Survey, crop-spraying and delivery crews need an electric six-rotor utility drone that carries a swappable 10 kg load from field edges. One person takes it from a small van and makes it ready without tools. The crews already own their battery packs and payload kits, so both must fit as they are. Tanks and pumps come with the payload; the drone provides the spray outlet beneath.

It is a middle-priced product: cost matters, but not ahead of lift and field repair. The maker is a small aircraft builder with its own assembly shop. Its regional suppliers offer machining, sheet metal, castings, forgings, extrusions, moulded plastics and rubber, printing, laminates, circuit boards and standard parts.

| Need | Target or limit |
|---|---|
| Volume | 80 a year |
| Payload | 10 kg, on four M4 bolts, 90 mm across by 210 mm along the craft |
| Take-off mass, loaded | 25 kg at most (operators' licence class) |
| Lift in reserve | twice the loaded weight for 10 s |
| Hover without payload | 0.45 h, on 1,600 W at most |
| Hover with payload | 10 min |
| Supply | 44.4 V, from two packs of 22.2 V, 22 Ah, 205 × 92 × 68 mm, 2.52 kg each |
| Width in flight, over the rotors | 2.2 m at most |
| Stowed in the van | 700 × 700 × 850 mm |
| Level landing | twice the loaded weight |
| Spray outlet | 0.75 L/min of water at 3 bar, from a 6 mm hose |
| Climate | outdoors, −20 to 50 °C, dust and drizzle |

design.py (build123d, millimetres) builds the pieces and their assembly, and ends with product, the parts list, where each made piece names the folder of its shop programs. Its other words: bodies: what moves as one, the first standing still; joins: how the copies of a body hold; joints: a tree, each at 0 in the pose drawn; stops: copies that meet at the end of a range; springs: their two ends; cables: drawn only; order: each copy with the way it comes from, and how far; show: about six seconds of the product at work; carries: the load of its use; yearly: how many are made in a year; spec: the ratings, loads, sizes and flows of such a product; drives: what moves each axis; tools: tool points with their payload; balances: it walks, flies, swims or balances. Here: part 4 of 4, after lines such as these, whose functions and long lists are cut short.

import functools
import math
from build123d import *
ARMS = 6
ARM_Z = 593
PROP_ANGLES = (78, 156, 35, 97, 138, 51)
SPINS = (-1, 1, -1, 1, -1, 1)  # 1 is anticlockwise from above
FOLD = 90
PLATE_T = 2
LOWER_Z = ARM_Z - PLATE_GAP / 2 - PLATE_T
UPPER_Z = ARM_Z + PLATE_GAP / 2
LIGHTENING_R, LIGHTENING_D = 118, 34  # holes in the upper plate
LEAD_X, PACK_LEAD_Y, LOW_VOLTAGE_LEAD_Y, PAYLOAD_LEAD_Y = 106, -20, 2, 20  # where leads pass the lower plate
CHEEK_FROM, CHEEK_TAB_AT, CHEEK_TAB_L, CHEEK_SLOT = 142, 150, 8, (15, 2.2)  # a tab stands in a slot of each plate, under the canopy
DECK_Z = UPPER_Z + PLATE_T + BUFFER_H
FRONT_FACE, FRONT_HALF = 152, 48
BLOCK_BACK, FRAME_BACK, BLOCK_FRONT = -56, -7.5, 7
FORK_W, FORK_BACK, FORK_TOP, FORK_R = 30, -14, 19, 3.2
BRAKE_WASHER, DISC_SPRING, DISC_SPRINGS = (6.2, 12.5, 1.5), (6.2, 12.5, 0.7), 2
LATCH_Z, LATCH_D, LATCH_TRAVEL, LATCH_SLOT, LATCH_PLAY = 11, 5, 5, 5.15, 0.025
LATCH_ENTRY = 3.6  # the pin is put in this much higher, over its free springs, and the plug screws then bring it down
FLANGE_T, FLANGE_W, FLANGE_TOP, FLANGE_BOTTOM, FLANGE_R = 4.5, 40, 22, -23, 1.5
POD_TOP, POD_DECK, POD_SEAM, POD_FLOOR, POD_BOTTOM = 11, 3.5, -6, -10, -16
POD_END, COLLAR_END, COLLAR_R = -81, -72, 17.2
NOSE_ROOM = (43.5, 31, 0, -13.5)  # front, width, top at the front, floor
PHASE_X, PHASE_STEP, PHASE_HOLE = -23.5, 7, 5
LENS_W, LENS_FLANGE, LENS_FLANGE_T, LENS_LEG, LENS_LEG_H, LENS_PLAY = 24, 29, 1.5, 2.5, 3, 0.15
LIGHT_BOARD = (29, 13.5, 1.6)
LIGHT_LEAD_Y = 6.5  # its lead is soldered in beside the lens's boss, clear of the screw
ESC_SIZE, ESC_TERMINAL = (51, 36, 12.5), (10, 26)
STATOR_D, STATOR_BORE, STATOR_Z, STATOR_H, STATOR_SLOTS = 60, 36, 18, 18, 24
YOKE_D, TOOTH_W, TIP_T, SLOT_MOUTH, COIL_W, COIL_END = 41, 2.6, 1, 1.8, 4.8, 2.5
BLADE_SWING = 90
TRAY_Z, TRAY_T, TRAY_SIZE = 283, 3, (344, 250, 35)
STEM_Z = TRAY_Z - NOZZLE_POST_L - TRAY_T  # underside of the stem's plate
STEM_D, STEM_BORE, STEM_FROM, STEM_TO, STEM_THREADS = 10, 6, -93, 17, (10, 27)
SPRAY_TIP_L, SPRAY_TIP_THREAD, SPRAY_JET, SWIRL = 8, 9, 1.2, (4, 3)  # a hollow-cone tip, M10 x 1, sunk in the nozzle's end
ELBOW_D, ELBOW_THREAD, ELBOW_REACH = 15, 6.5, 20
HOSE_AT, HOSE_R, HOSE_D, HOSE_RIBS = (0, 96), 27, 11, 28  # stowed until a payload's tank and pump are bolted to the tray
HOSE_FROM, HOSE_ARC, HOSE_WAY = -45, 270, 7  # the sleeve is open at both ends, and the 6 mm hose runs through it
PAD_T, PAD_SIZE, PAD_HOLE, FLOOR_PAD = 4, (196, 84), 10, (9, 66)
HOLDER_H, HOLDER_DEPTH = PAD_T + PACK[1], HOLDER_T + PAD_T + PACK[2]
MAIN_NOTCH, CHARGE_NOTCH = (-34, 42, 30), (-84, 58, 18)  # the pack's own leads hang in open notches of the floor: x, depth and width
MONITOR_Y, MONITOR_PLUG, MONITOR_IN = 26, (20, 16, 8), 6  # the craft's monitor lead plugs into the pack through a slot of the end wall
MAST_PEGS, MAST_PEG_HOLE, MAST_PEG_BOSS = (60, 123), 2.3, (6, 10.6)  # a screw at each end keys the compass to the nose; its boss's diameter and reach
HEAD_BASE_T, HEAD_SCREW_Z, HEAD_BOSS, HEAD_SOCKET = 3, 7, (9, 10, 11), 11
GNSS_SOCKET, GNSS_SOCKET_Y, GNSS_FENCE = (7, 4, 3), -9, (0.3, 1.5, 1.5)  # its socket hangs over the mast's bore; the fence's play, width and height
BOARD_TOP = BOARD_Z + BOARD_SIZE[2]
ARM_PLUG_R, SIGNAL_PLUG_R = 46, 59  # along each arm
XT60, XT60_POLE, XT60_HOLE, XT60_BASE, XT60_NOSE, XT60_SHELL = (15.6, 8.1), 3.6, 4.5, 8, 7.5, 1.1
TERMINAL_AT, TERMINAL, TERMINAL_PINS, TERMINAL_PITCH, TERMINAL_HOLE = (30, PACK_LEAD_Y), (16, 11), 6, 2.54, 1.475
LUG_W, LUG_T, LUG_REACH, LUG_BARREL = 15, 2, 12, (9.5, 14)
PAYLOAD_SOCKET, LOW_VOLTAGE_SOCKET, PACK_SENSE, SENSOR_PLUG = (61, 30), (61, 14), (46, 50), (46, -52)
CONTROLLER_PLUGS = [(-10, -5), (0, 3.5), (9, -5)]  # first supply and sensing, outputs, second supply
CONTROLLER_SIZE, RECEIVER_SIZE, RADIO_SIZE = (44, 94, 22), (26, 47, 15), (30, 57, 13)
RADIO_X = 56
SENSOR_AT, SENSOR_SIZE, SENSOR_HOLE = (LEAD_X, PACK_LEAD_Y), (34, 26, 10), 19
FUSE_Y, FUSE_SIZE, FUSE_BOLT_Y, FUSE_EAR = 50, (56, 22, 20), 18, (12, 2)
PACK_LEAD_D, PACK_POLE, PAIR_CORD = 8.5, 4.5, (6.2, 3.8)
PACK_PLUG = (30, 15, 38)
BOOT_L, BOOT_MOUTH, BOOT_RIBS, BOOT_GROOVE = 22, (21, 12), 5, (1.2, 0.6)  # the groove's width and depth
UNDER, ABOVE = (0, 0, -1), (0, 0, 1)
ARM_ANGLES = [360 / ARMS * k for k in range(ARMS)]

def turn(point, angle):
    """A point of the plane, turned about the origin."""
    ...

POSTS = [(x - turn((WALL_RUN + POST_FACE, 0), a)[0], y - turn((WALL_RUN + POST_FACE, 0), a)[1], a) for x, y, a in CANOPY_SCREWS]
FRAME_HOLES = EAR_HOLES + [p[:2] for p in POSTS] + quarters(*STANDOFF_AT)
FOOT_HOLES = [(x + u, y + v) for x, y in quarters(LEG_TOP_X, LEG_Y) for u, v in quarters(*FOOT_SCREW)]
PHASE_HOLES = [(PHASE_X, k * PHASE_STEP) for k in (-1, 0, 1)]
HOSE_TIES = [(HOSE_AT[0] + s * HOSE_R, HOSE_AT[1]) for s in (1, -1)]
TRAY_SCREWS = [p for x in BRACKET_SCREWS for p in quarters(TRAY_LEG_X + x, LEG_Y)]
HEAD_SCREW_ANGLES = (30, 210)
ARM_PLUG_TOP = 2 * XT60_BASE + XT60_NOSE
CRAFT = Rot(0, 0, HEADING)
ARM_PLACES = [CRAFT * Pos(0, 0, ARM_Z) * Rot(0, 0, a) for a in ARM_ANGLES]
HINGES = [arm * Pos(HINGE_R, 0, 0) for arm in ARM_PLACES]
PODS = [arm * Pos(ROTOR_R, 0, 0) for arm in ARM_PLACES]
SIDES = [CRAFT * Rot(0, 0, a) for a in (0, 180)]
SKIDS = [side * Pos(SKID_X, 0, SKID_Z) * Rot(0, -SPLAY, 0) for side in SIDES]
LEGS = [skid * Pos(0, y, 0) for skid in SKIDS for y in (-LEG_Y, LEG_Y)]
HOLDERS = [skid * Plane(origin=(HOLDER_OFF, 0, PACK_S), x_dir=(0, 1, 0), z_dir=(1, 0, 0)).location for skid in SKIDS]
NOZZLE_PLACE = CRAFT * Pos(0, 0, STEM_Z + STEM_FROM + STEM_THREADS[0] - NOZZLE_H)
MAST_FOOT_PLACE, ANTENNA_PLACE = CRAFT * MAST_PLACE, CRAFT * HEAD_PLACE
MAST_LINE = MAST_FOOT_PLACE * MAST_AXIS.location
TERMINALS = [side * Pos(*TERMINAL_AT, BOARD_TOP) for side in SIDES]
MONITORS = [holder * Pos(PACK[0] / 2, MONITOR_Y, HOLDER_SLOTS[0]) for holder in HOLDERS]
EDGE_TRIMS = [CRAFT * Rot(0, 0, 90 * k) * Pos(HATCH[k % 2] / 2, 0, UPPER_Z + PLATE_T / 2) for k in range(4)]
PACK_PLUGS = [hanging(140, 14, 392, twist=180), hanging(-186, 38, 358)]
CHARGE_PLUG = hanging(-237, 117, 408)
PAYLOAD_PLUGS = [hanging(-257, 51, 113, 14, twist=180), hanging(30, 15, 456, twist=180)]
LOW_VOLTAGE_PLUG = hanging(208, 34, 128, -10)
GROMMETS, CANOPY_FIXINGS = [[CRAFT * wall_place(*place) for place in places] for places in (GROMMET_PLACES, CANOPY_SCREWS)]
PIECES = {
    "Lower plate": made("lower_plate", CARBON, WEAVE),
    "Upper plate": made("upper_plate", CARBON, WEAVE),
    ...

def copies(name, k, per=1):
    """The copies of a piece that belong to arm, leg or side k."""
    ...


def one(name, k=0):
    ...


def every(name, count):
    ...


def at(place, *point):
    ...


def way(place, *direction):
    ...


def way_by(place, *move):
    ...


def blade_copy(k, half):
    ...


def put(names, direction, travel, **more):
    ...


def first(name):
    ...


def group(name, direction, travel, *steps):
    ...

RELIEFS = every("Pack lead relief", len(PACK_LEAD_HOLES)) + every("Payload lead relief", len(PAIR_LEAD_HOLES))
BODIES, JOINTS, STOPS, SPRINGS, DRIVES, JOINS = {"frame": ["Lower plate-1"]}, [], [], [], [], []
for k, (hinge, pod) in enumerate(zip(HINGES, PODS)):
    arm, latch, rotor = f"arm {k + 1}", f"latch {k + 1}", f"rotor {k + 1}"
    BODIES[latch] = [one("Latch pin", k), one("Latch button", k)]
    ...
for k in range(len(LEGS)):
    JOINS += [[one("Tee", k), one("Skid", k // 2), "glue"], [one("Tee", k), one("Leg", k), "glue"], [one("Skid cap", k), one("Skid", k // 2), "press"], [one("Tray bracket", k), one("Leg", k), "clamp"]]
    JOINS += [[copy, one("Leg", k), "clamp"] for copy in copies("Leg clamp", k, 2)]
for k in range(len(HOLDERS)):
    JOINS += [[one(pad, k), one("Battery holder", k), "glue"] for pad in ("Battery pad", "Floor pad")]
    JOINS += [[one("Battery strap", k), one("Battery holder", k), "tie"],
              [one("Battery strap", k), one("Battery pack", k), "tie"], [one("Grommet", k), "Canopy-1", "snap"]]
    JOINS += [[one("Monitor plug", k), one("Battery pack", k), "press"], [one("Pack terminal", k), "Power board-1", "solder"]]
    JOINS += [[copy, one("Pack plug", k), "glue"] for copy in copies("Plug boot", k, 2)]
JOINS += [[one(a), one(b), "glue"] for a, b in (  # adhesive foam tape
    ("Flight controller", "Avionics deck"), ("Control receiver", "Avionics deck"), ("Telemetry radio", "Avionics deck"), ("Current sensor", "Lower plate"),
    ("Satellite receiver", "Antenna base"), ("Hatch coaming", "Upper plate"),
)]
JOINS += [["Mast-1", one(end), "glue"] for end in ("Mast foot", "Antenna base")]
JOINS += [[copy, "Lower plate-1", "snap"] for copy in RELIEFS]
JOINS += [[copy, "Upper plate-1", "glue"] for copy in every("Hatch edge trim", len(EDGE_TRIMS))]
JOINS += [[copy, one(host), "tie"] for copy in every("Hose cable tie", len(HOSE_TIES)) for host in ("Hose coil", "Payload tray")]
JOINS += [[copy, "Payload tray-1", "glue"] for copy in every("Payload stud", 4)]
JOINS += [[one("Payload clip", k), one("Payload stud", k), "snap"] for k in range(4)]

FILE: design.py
# ---- Order of assembly

def hinge_steps(k):
    out, left, right = way(HINGES[k], 1, 0, 0), way(HINGES[k], 0, 1, 0), way(HINGES[k], 0, -1, 0)
    socket, into_fork = group(f"socket {k + 1}", out, 30, first(one("Arm socket", k)), put(one("Cable bush", 3 * k + 2), out, 45),
                              put(one("Pivot bush", k), left, 12), put(one("Plain pivot bush", k), right, 12), put(one("Fold friction washer", k), right, 5))
    return group(
        f"hinge {k + 1}", ABOVE, 60, first(one("Hinge block", k)), put(one("Cable bush", 3 * k), way(HINGES[k], -1, 0, 0), 12), put(one("Cable bush", 3 * k + 1), out, 32),
        put(copies("Latch spring", k, 2), ABOVE, 35), {"put": [one("Latch pin", k)], "path": [[0, 0, LATCH_ENTRY], way_by(HINGES[k], 0, 50, 0)]},
        put(copies("Bore plug screw, thread lock", k, 2), ABOVE, 12), socket, {**into_fork, "aside": {one("Latch pin", k): [0, 0, -LATCH_TRAVEL]}},
        put(one("Pivot pin", k), left, 50), *[put(copy, right, 5) for copy in copies("Disc spring", k, DISC_SPRINGS)],
        put(one("Pivot washer", k), right, 5), put(one("Pivot screw, thread lock", k), right, 10),  # tightened until 6 N at the pod moves the hanging arm
        put(one("Latch button", k), ABOVE, 20), put(one("Cheek", 2 * k), left, 10), put(one("Cheek", 2 * k + 1), right, 10))


def arm_steps(k):
    """Tube, pod and leads are built and run on the bench; the leads' plugs pass through the hinge as the tube goes in."""
    out, left, right = way(HINGES[k], 1, 0, 0), way(HINGES[k], 0, 1, 0), way(HINGES[k], 0, -1, 0)
    motor = group(
        f"motor {k + 1}", ABOVE, 40, first(one("Motor base", k)),
        put([one("Bearing outer ring", 2 * k), one("Bearing inner ring", 2 * k)], UNDER, 10),
        put([one("Bearing outer ring", 2 * k + 1), one("Bearing inner ring", 2 * k + 1)], ABOVE, 10),
        put([one("Motor stator", k), one("Motor magnet ring", k)], ABOVE, 30),
        put(one("Phase plug", k), UNDER, 10), put(one("Preload wave washer", k), ABOVE, 8),
        *group(f"bell {k + 1}", ABOVE, 40, first(one("Motor bell", k)), put(one("Motor shaft", k), ABOVE, 40)),
        put(one("Shaft washer", k), UNDER, 8), put(one("Shaft screw, thread lock", k), UNDER, 12), put(one("Pod housing", k), UNDER, 30),
        put(copies("Motor screw, thread lock", k, 4), UNDER, 30), put(copies("Pod dowel", k, 2), UNDER, 8))
    return [
        *group(f"arm unit {k + 1}", out, 45, first(one("Pod cover", k)),
               put(one("Speed controller", k), ABOVE, 20),  # its thermal adhesive cures with the pod shut, so the phase plug places it
               *group(f"light {k + 1}", ABOVE, 20, first(one("Lens", k)), put(one("Light board", k), way(HINGES[k], -1, 0, 0), 10)),
               put(one("Arm tube", k), ABOVE, 30), put(one("Pod peg screw, thread lock", k), UNDER, 10), *motor,
               put(copies("Pod screw, thread lock", k, 6), UNDER, 30), put(one("Lens screw", k), out, 10)),
        put(one("Socket screw, thread lock", 2 * k), left, 10), put(one("Socket screw, thread lock", 2 * k + 1), right, 10), put(one("Socket clamp screw, thread lock", k), left, 30),
        put(one("Arm plug", k), ABOVE, 35),
    ]


def propeller_steps(k):
    """Built upside down on its two pivots, with blades of like mass; balanced, and then screwed on whole."""
    washers = copies("Friction washer", k, 4)
    return [*group(f"propeller {k + 1}", ABOVE, 20, first(one("Propeller clamp cap", k)), put(copies("Pivot shoulder screw, thread lock", k, 2), ABOVE, 22),
                   put(copies("Wave washer", k, 2), UNDER, 18), put(washers[1::2], UNDER, 18),
                   *[step for half in (0, 1) for step in group(f"bushed blade {2 * k + half + 1}", UNDER, 30, first(blade_copy(k, half)), put(one("Blade bush", 2 * k + half), ABOVE, 10))],
                   put(washers[::2], UNDER, 10), put(one("Propeller clamp base", k), UNDER, 20)),
            put(copies("Hub screw, thread lock", k, 4), ABOVE, 30), put(one("Hub cover", k), ABOVE, 10)]


def leg_steps(k):
    leg = LEGS[k]
    down, front = way(leg, 0, 0, -1), way(leg, 0, -1, 0)
    return [put(one("Leg", k), down, 320), put(one("Bracket peg screw, thread lock", k), front, 10), put(copies("Bracket clamp screw, thread lock", k, 2), front, 16),
            put(one("Tee", k), down, 22), put(one("Leg bolt", 2 * k), way(leg, 1, 0, 0), 30), put(one("Leg nut", 2 * k), way(leg, -1, 0, 0), 8)]


def leg_top_steps(k):
    leg = LEGS[k]
    front, back = way(leg, 0, -1, 0), way(leg, 0, 1, 0)
    return [{"put": copies("Leg clamp screw, thread lock", k, 2), "path": [way_by(leg, 0, -16, 0), way_by(leg, 0, 0, 160)]},
            put(one("Leg socket", k), way(leg, 0, 0, 1), 45), put(one("Leg bolt", 2 * k + 1), back, 30), put(one("Leg nut", 2 * k + 1), front, 8)]


def side_steps(k):
    skid, out = SKIDS[k], way(HOLDERS[k], 0, 0, 1)
    return [put(one("Skid", k), way(skid, 0, -1, 0), 400), put(copies("Tee screw, thread lock", k, 2), way(skid, 0, 0, 1), 10),
            put(one("Skid cap", 2 * k), way(skid, 0, 1, 0), 22), put(one("Skid cap", 2 * k + 1), way(skid, 0, -1, 0), 22),
            *group(f"holder {k + 1}", way(skid, 0, 0, 1), 160, first(one("Battery holder", k)), put(copies("Leg clamp", k, 4), way(HOLDERS[k], 0, 0, -1), 10),
                   put(copies("Holder screw, thread lock", k, 4), out, 15), put(one("Battery pad", k), out, 10), put(one("Floor pad", k), out, 80))]


# The brackets are screwed to the tray, and the clamps to the holders, before the legs go through them: each lines up its own, and no leg is in the driver's way.
GEAR = group(
    "landing gear", UNDER, 30, first("Payload tray-1"), put(every("Payload stud", 4), UNDER, 30), put(every("Payload wing nut", 4), ABOVE, 25),
    put(every("Payload clip", 4), way(CRAFT, 1, 0, 0), 12),
    put(every("Tray bracket", len(LEGS)), UNDER, 10), put(every("Tray screw, thread lock", len(TRAY_SCREWS)), ABOVE, 12),
    *group("nozzle", UNDER, 30, first("Nozzle stem-1"), put("Stem nut-1", ABOVE, 28), put("Stem washer-1", ABOVE, 25), put("Nozzle plate-1", ABOVE, 20),
           put("Stem washer-2", ABOVE, 18), put("Stem nut-2", ABOVE, 15), put("Hose elbow-1", ABOVE, 12),  # elbow, nozzle and tip are screwed on with thread sealant
           put(every("Nozzle post", 4), ABOVE, 10), put(every("Nozzle plate screw, thread lock", 4), UNDER, 12),
           put("Nozzle-1", UNDER, 15), put("Check valve-1", UNDER, 30), put("Spray tip-1", UNDER, 12)),
    put(every("Nozzle post screw, thread lock", 4), ABOVE, 10),
    put("Hose coil-1", UNDER, 15), {"put": every("Hose cable tie", len(HOSE_TIES)), "in_place": "tied"},
    *[step for k in range(len(LEGS)) for step in leg_steps(k)],
    *[step for k in range(len(SKIDS)) for step in side_steps(k)],
    *[step for k in range(len(LEGS)) for step in leg_top_steps(k)])

ORDER = [
    first("Lower plate-1"), put(RELIEFS, UNDER, 15), put("Main fuse-1", UNDER, 15), put(every("Fuse bolt", 2), ABOVE, 14), put(every("Fuse nut", 2), UNDER, 25),
    put(every("Board post", 4), ABOVE, 15), put(copies("Board screw, thread lock", 0, 4), UNDER, 10),
    *group("board", ABOVE, 20, first("Power board-1"), put(every("Pack terminal", 2) + every("Arm outlet", ARMS), ABOVE, 10)), put(copies("Board screw, thread lock", 1, 4), ABOVE, 10),
    put("Current sensor-1", ABOVE, 20), put(every("Pack lug", 2), ABOVE, 10), put(every("Terminal screw, thread lock", 2), ABOVE, 14),
    put(every("Canopy post", len(POSTS)) + every("Standoff", 4), ABOVE, 50),
    *[step for k in range(ARMS) for step in hinge_steps(k)],
    put(every("Lower plate screw, thread lock", len(FRAME_HOLES)), UNDER, 12), put("Mast foot-1", ABOVE, 20), put(copies("Mast screw", 0, 2), UNDER, 12),
    *GEAR, put(every("Leg socket screw, thread lock", len(FOOT_HOLES)), ABOVE, 12),
    put("Upper plate-1", ABOVE, 40), put(every("Upper plate screw, thread lock", len(FRAME_HOLES) - 4), ABOVE, 12), put(copies("Mast screw", 1, 2), ABOVE, 12),
    put(every("Deck buffer", 4), ABOVE, 12), put("Hatch coaming-1", ABOVE, 15),
    *[put(one("Hatch edge trim", k), way(place, -1, 0, 0), 5) for k, place in enumerate(EDGE_TRIMS)],
    *[step for k in range(ARMS) for step in arm_steps(k)],
    put("Avionics deck-1", ABOVE, 20), put(every("Deck screw, thread lock", 4), ABOVE, 10), put(["Flight controller-1", "Control receiver-1", "Telemetry radio-1"], ABOVE, 30),
    put("Mast-1", way(MAST_LINE, *ABOVE), 40), put("Mast peg screw-1", way(CRAFT, 1, 0, 0), 10),
    *group("antenna", way(MAST_LINE, *ABOVE), 20, first("Antenna base-1"), put("Satellite receiver-1", ABOVE, 15), put("Antenna cap-1", ABOVE, 25),
           *[put(one("Antenna screw", k), way(CRAFT, *turn((1, 0), a), 0), 12) for k, a in enumerate(HEAD_SCREW_ANGLES)]),
    put("Mast peg screw-2", way(CRAFT, 1, 0, 0), 10),
    put("Canopy-1", ABOVE, 120), *[put(one("Grommet", k), way(place, 0, 0, 1), 10) for k, place in enumerate(GROMMETS)],  # the grommets stay on their leads
    *[put(one(name, k), way(place, 0, 0, 1), 12) for k, place in enumerate(CANOPY_FIXINGS) for name in ("Canopy washer", "Canopy screw")],
    *[step for k in range(ARMS) for step in propeller_steps(k)],
    *[step for k, holder in enumerate(HOLDERS) for step in (put(one("Battery pack", k), way(holder, 0, 0, 1), 75), {"put": [one("Battery strap", k)], "in_place": "tied"},
                                                            put(one("Monitor plug", k), way(holder, 1, 0, 0), 20))],
    *[step for k, side in enumerate(SIDES) for step in group(f"plug {k + 1}", way(side, 1, 0, -0.4), 200, first(one("Pack plug", k)),
                                                             put(one("Plug boot", 2 * k), ABOVE, 10), put(one("Plug boot", 2 * k + 1), UNDER, 10))],
    *[put(one(name, k), way(SIDES[side], 1, 0, -0.2), 200) for name, k, side in (("Payload plug", 0, 1), ("Low-voltage plug", 0, 0), ("Charge plug", 0, 1))],
    put("Payload plug-2", way(CRAFT, 0, -1, 0), 250),
]


# ---- Electrics
# 44.4 V: two 6S packs in series, each through its QS8 pair (180 A, 300 A peak), in 6 AWG silicone wire, to two 350 A terminals of the power board.
#   The 175 A main fuse lies in the link between the packs, below the plugs' rating, and the plus lead passes the current sensor.
#   Loaded hover takes 70 A, and the drives' rated torque 105 A. Full throttle takes 290 A, which warms the leads by 24 K in ten seconds;
#   after that the flight controller holds 160 A, which still lifts 1.7 times the loaded weight.
#   Six 80 A speed controllers, each on a 12 AWG pair and an XT60 plug (48 A at full thrust); three 12 AWG phase leads (57 A) from each phase plug to its stator.
#   In each arm's tube, which conducts, the leads lie in a woven polyester sleeve, left undrawn.
#   Each controller has a signal lead from the power board, and feeds its light board with 12 V, 25 mA. Two XT60 payload plugs carry 44.4 V, each behind an 8 A fuse that breaks 1500 A.
# 5 V, 2 A, twice: two converters, each with its own fuse and lead, feed the flight controller's two inputs, and through it control receiver, telemetry radio and satellite receiver.
#   The first also feeds the current sensor.
# 12 V, 2 A, from the power board: the low-voltage plug, a three-pole MR60 with its middle pole left free, which no 44.4 V plug fits.
# The pack monitor leads bring each pack's thermistor to the power board, and so to the flight controller.
# The rotors have no brakes or encoders. The stop is the radio's motor cut; pulling either pack plug opens the whole supply.
# Both boards are lacquered against damp, and the small plugs on the signal and payload leads at the power board are left undrawn
RED, DARK = "#b3261e rubber", "black rubber"
PLUS, MINUS = -1, 1  # every XT and QS8 plug has minus on its chamfered side
DECK_TOP = DECK_Z + PLATE_T
LEAD_D, SIGNAL_D = 4.2, 3
LEAD_Z, LEAD_STEP = -3.5, 4.4  # an arm's three leads cross the hinge side by side, and folding draws out 16 of each
SLACK_AT = (108, 30, -14)  # they lie in a low bow that gives 24 or more, and from which water drips short of the plugs
LOOP_ANGLES = (40, 0, 0, 40, 0, 0)  # over its plug each pair loops this far off its arm's line, clear of the hatch's edge
SMALL_PLUG_H = 10
OUT = (1, 0, 0)


def point(place, where, direction, body="frame"):
    return [body, at(place, *where), way(place, *direction)]


def free(where, direction):
    return point(CRAFT, where, direction)


def cable(d, finish, *through):
    return {"d": d, "finish": finish, "through": list(through)}


def arm_cables(k):
    arm, hinge, pod, body = ARM_PLACES[k], HINGES[k], PODS[k], f"arm {k + 1}"
    plug_top, bend = BOARD_TOP + ARM_PLUG_TOP - ARM_Z, 3 * LEAD_D

    def over_the_plug(y):
        loop = arm * Pos(ARM_PLUG_R, y, plug_top) * Rot(0, 0, LOOP_ANGLES[k])
        return [point(loop, (0, 0, 0), ABOVE), point(loop, (bend, 0, bend), OUT), point(loop, (2 * bend + 1, 0, -2), (1, 0, -6))]

    def to_the_pod(y):
        return [point(arm, (SLACK_AT[0], SLACK_AT[1] + y, SLACK_AT[2]), OUT), point(arm, (CHEEK_FROM, y, LEAD_Z), (4, -1, 0)),
                *[point(hinge, (x, y, LEAD_Z), OUT) for x in (BLOCK_BACK - 8, FORK_BACK)], point(hinge, (BLOCK_FRONT + FLANGE_T, y, LEAD_Z), OUT, body),
                *[point(pod, (x, y, LEAD_Z), OUT, body) for x in (POD_END, PHASE_X - ESC_TERMINAL[0] / 2)]]

    leads = [cable(LEAD_D, RED, *over_the_plug(XT60_POLE), *to_the_pod(LEAD_STEP)), cable(LEAD_D, DARK, *over_the_plug(-XT60_POLE), *to_the_pod(0)),
             cable(SIGNAL_D, "white rubber", point(arm, (SIGNAL_PLUG_R, 0, BOARD_TOP + SMALL_PLUG_H - ARM_Z), ABOVE), point(arm, (SIGNAL_PLUG_R + 12, 0, 13), OUT),
                   point(arm, (SIGNAL_PLUG_R + 28, 8, -3), (1, 1, -2)), *to_the_pod(-LEAD_STEP))]
    phases = [cable(LEAD_D, DARK, point(pod, (x, y, POD_TOP), ABOVE, body), point(pod, (x, y, STATOR_Z - COIL_END), ABOVE, body)) for x, y in PHASE_HOLES]
    light = cable(2, RED, point(pod, (ESC_SIZE[0] / 2, 3, -3), OUT, body), point(pod, (NOSE_ROOM[0] - LENS_FLANGE_T - LENS_LEG_H - LIGHT_BOARD[2], LIGHT_LEAD_Y, -3), OUT, body))
    return [*leads, *phases, light]


def through_plate(side, socket, y):
    """From a socket of the power board over its edge and down through the lower plate."""
    reach = (LEAD_X - socket[0], y - socket[1], 0)
    return [point(side, (*socket, BOARD_TOP + SMALL_PLUG_H), ABOVE), point(side, (socket[0] + reach[0] / 2, socket[1] + reach[1] / 2, UPPER_Z - 5), reach),
            point(side, (LEAD_X, y, BOARD_TOP), UNDER), point(side, (LEAD_X, y, LOWER_Z - 10), UNDER)]


def from_terminal(k):
    """From a lug on the power board down through the lower plate."""
    return [point(TERMINALS[k], (LUG_REACH + LUG_BARREL[1], 0, TERMINAL[1] + LUG_BARREL[0] / 2), OUT), point(SIDES[k], (LEAD_X - 26, PACK_LEAD_Y, UPPER_Z - 9), OUT),
            point(SIDES[k], (LEAD_X, PACK_LEAD_Y, LOWER_Z + 9), UNDER), point(SIDES[k], (LEAD_X, PACK_LEAD_Y, LOWER_Z - 10), UNDER)]


def supply_cables():
    right, left = PACK_PLUGS
    fuse_z = LOWER_Z - FUSE_SIZE[2] / 2

    def from_pack(k, notch, x):
        return point(HOLDERS[k], (notch[0] + x, PAD_T, notch[1]), (0, -1, 0))

    def into(plug, pole, end):
        """Through a boot, to the solder cup behind it."""
        return [point(plug, (pole * PACK_POLE, 0, end * (PACK_PLUG[2] / 2 + z)), (0, 0, -end)) for z in (BOOT_L, -2)]

    return [
        cable(PACK_LEAD_D, RED, *from_terminal(0), *into(right, PLUS, 1)),
        cable(PACK_LEAD_D, DARK, *from_terminal(1), free((-72, 50, 480), UNDER), free((-112, 34, 345), (-1, 0, -2)), free((-154, 34, 294), (-1, 0, 0)), *into(left, MINUS, -1)),
        cable(PACK_LEAD_D, DARK, free((FUSE_SIZE[0] / 2, FUSE_Y, fuse_z), OUT), free((100, 38, 525), (1, 0, -1)), *into(right, MINUS, 1)),  # series link
        cable(PACK_LEAD_D, DARK, free((-FUSE_SIZE[0] / 2, FUSE_Y, fuse_z), (-1, 0, 0)), free((-62, 62, 500), UNDER),
              free((-112, 44, 345), (-1, 0, -2)), free((-158, 44, 294), (-1, 0, 0)), *into(left, PLUS, -1)),
        *[cable(PACK_LEAD_D, finish, from_pack(1, MAIN_NOTCH, s * PACK_POLE), *into(left, s, 1)) for s, finish in ((MINUS, DARK), (PLUS, RED))],
        *[cable(PACK_LEAD_D, finish, from_pack(0, MAIN_NOTCH, -s * PACK_POLE), free((203, -8, 414 - s * PACK_POLE), (0, 1, 0)), free((180 + 3 * s, 33 - 3.5 * s, 375), (-1, 0, -3)),
                free((160 + 2 * s, 24 - 4 * s, 322), (-2, -1, 0)), *into(right, pole, -1)) for s, pole, finish in ((1, PLUS, RED), (-1, MINUS, DARK))],
        *[cable(LEAD_D, finish, from_pack(1, CHARGE_NOTCH, s * 2.6), point(CHARGE_PLUG, (s * 2.6, 0, 22), (-1, 0, -3))) for s, finish in ((MINUS, DARK), (PLUS, RED))],
        *[cable(7, DARK, point(side, (*PACK_SENSE, BOARD_TOP + SMALL_PLUG_H), ABOVE), point(side, (68, 66, 608), (3, 2, 0)), point(grommet, (0, 0, -14), ABOVE),
                point(grommet, (0, 0, 2), ABOVE), point(side, (155, 104, 566), UNDER), point(plug, (MONITOR_PLUG[0] / 2, HOLDER_H - MONITOR_Y, 0), (0, -1, 0)),
                point(plug, (MONITOR_PLUG[0] / 2, MONITOR_PLUG[1] / 2, 0), (0, -1, 0))) for side, grommet, plug in zip(SIDES, GROMMETS, MONITORS)],  # pack monitor leads
    ]


def payload_cables():
    """Each pair is sleeved where its bushing grips it. The plugs hang as they do with no payload; for flight they are plugged in or tied up."""
    leads = []
    for s, pole, finish in ((1, PLUS, RED), (-1, MINUS, DARK)):
        socket, y = (PAYLOAD_SOCKET[0], PAYLOAD_SOCKET[1] + 2 * s), PAYLOAD_LEAD_Y + s * SIGNAL_D / 2
        ends = [point(plug, (2 * pole, 0, 20), UNDER) for plug in PAYLOAD_PLUGS]
        leads += [
            cable(SIGNAL_D, finish, *through_plate(SIDES[1], socket, y), free((-138, 12 + 2 * s, 410), (-1, 1, -4)), free((-190, 18 - 2 * s, 290), (-1, 0, -6)),
                  free((-208, 40 - 2 * s, 200), (-1, 0, -3)), ends[0]),
            cable(SIGNAL_D, finish, *through_plate(SIDES[0], socket, y), free((66, 18 + 2 * s, 528), (-1, 0, 0)), ends[1]),
            cable(SIGNAL_D, finish, *through_plate(SIDES[0], (LOW_VOLTAGE_SOCKET[0], LOW_VOLTAGE_SOCKET[1] + 2 * s), LOW_VOLTAGE_LEAD_Y + s * SIGNAL_D / 2),
                  free((126, 44 + 2 * s, 410), (1, 0, -4)), free((182, 46 + 2 * s, 285), (1, 0, -4)), point(LOW_VOLTAGE_PLUG, (2 * s, 0, 20), UNDER)),
        ]
    return leads


def signal_cables():
    end, z = CONTROLLER_SIZE[1] / 2 - 3, DECK_TOP + CONTROLLER_SIZE[2] / 2
    return [
        *[cable(SIGNAL_D, "white rubber", free((x, -end, z), (0, -1, 0)), free((x, -end - 10, z), (0, -1, 0)), free((x, -end - 20, z - 10), UNDER), free((x, -end - 10, z - 20), (0, 1, 0)),
                free((x, -22, z - 20), (0, 1, 0)), free((*plug, BOARD_TOP + SMALL_PLUG_H), UNDER)) for x, plug in zip((-12, 0, 12), CONTROLLER_PLUGS)],  # both supplies, and the outputs
        *[cable(SIGNAL_D, DARK, free((s * 12, end, z), (0, 1, 0)), free((s * 33, end + 22, z - 2), (s, 0, 0)), free((s * RADIO_X, size[1] / 2 - 3, DECK_TOP + size[2] / 2), (0, -1, 0)))
          for s, size in ((-1, RECEIVER_SIZE), (1, RADIO_SIZE))],
        cable(SIGNAL_D, DARK, free((0, end, z), (0, 1, 0)), free((0, 90, z - 4), (0, 3, -1)), free((0, LIGHTENING_R, UPPER_Z), (0, 1, -3)), free((0, FRONT_FACE - 4, 584), (0, 1, 0)),
              free((0, FRONT_FACE + 8, 584), (0, 1, 0)), point(MAST_LINE, (0, 0, 28), ABOVE), *[point(MAST_LINE, (-2, 0, z), ABOVE) for z in MAST_PEGS],
              point(ANTENNA_PLACE, (0, GNSS_SOCKET_Y, HEAD_BASE_T - GNSS_SOCKET[2]), ABOVE)),
        cable(2, "white rubber", free((SENSOR_AT[0] - SENSOR_SIZE[0] / 2, SENSOR_AT[1], 578), (-1, 0, 0)), free((70, -35, 598), (-1, -1, 2)), free((*SENSOR_PLUG, BOARD_TOP + SMALL_PLUG_H), UNDER)),
    ]


def hose():
    """From the elbow through the coiled sleeve; its free end goes on the payload's pump."""
    coil = CRAFT * Pos(*HOSE_AT, TRAY_Z - HOSE_D / 2)
    places = [coil * Rot(0, 0, HOSE_FROM + HOSE_ARC * k / 6) * Pos(HOSE_R, 0, 0) for k in range(7)]
    return cable(STEM_BORE, "black plastic", free((0, ELBOW_REACH, STEM_Z + STEM_TO + 1), (0, 1, 0)), *[point(place, (0, 0, 0), (0, 1, 0)) for place in places],
                 point(places[-1], (0, 20, 0), (0, 1, 0)))


CABLES = [*[lead for k in range(ARMS) for lead in arm_cables(k)], *supply_cables(), *payload_cables(), *signal_cables(), hose()]



def rotors_at(turns):
    return {f"rotor {k + 1}": SPINS[k] * 360 * turns + (ARM_ANGLES[k] - PROP_ANGLES[k]) % 180 - 90 for k in range(ARMS)}


def blades_at(angle):
    """Both blades of each rotor swing toward the body."""
    signs = [round(math.sin(math.radians(PROP_ANGLES[k] + rotors_at(0)[f"rotor {k + 1}"] - ARM_ANGLES[k]))) for k in range(ARMS)]
    return {f"blade {k + 1}{half}": signs[k] * s * angle for k in range(ARMS) for half, s in (("a", 1), ("b", -1))}


def all_at(joint, value):
    return {f"{joint} {k + 1}": value for k in range(ARMS)}


product = {
    "name": "Hexacopter drone",
    "yearly": 80,
    "pieces": PIECES,
    "bodies": BODIES,
    "joins": JOINS,
    "joints": JOINTS,
    "stops": STOPS,
    "springs": SPRINGS,
    "drives": DRIVES,
    "tools": [{"on": "Payload tray-1", "at": [0, 0, TRAY_Z + TRAY_T], "payload_kg": 10}],
    "carries": [{"on": ["Payload tray-1"], "newtons": 98}],
    "balances": True,
    "cables": CABLES,
    "order": ORDER,
    "show": [
        {"move": rotors_at(4), "seconds": 3, "steady": True},
        {"move": blades_at(BLADE_SWING), "seconds": 0.8},
        {"move": all_at("latch", -LATCH_TRAVEL), "seconds": 0.2},
        {"move": all_at("fold", FOLD), "seconds": 1.2},
        {"move": all_at("fold", 0), "seconds": 1},
        {"move": {**all_at("latch", 0), **blades_at(0)}, "seconds": 0.6},
    ],
    "spec": {"grams": 14040, "volts": 44.4, "watts": 1600, "run_hours": 0.45, "use": "outdoor", "celsius": [-20, 50], "rpm": 5670,
             "flows": [{"of": "water", "bar": 3, "bore": SPRAY_JET, "in": at(CRAFT, 0, ELBOW_REACH - 2, STEM_Z + STEM_TO + 1), "out": at(NOZZLE_PLACE, 0, 0, 1)}]},
}
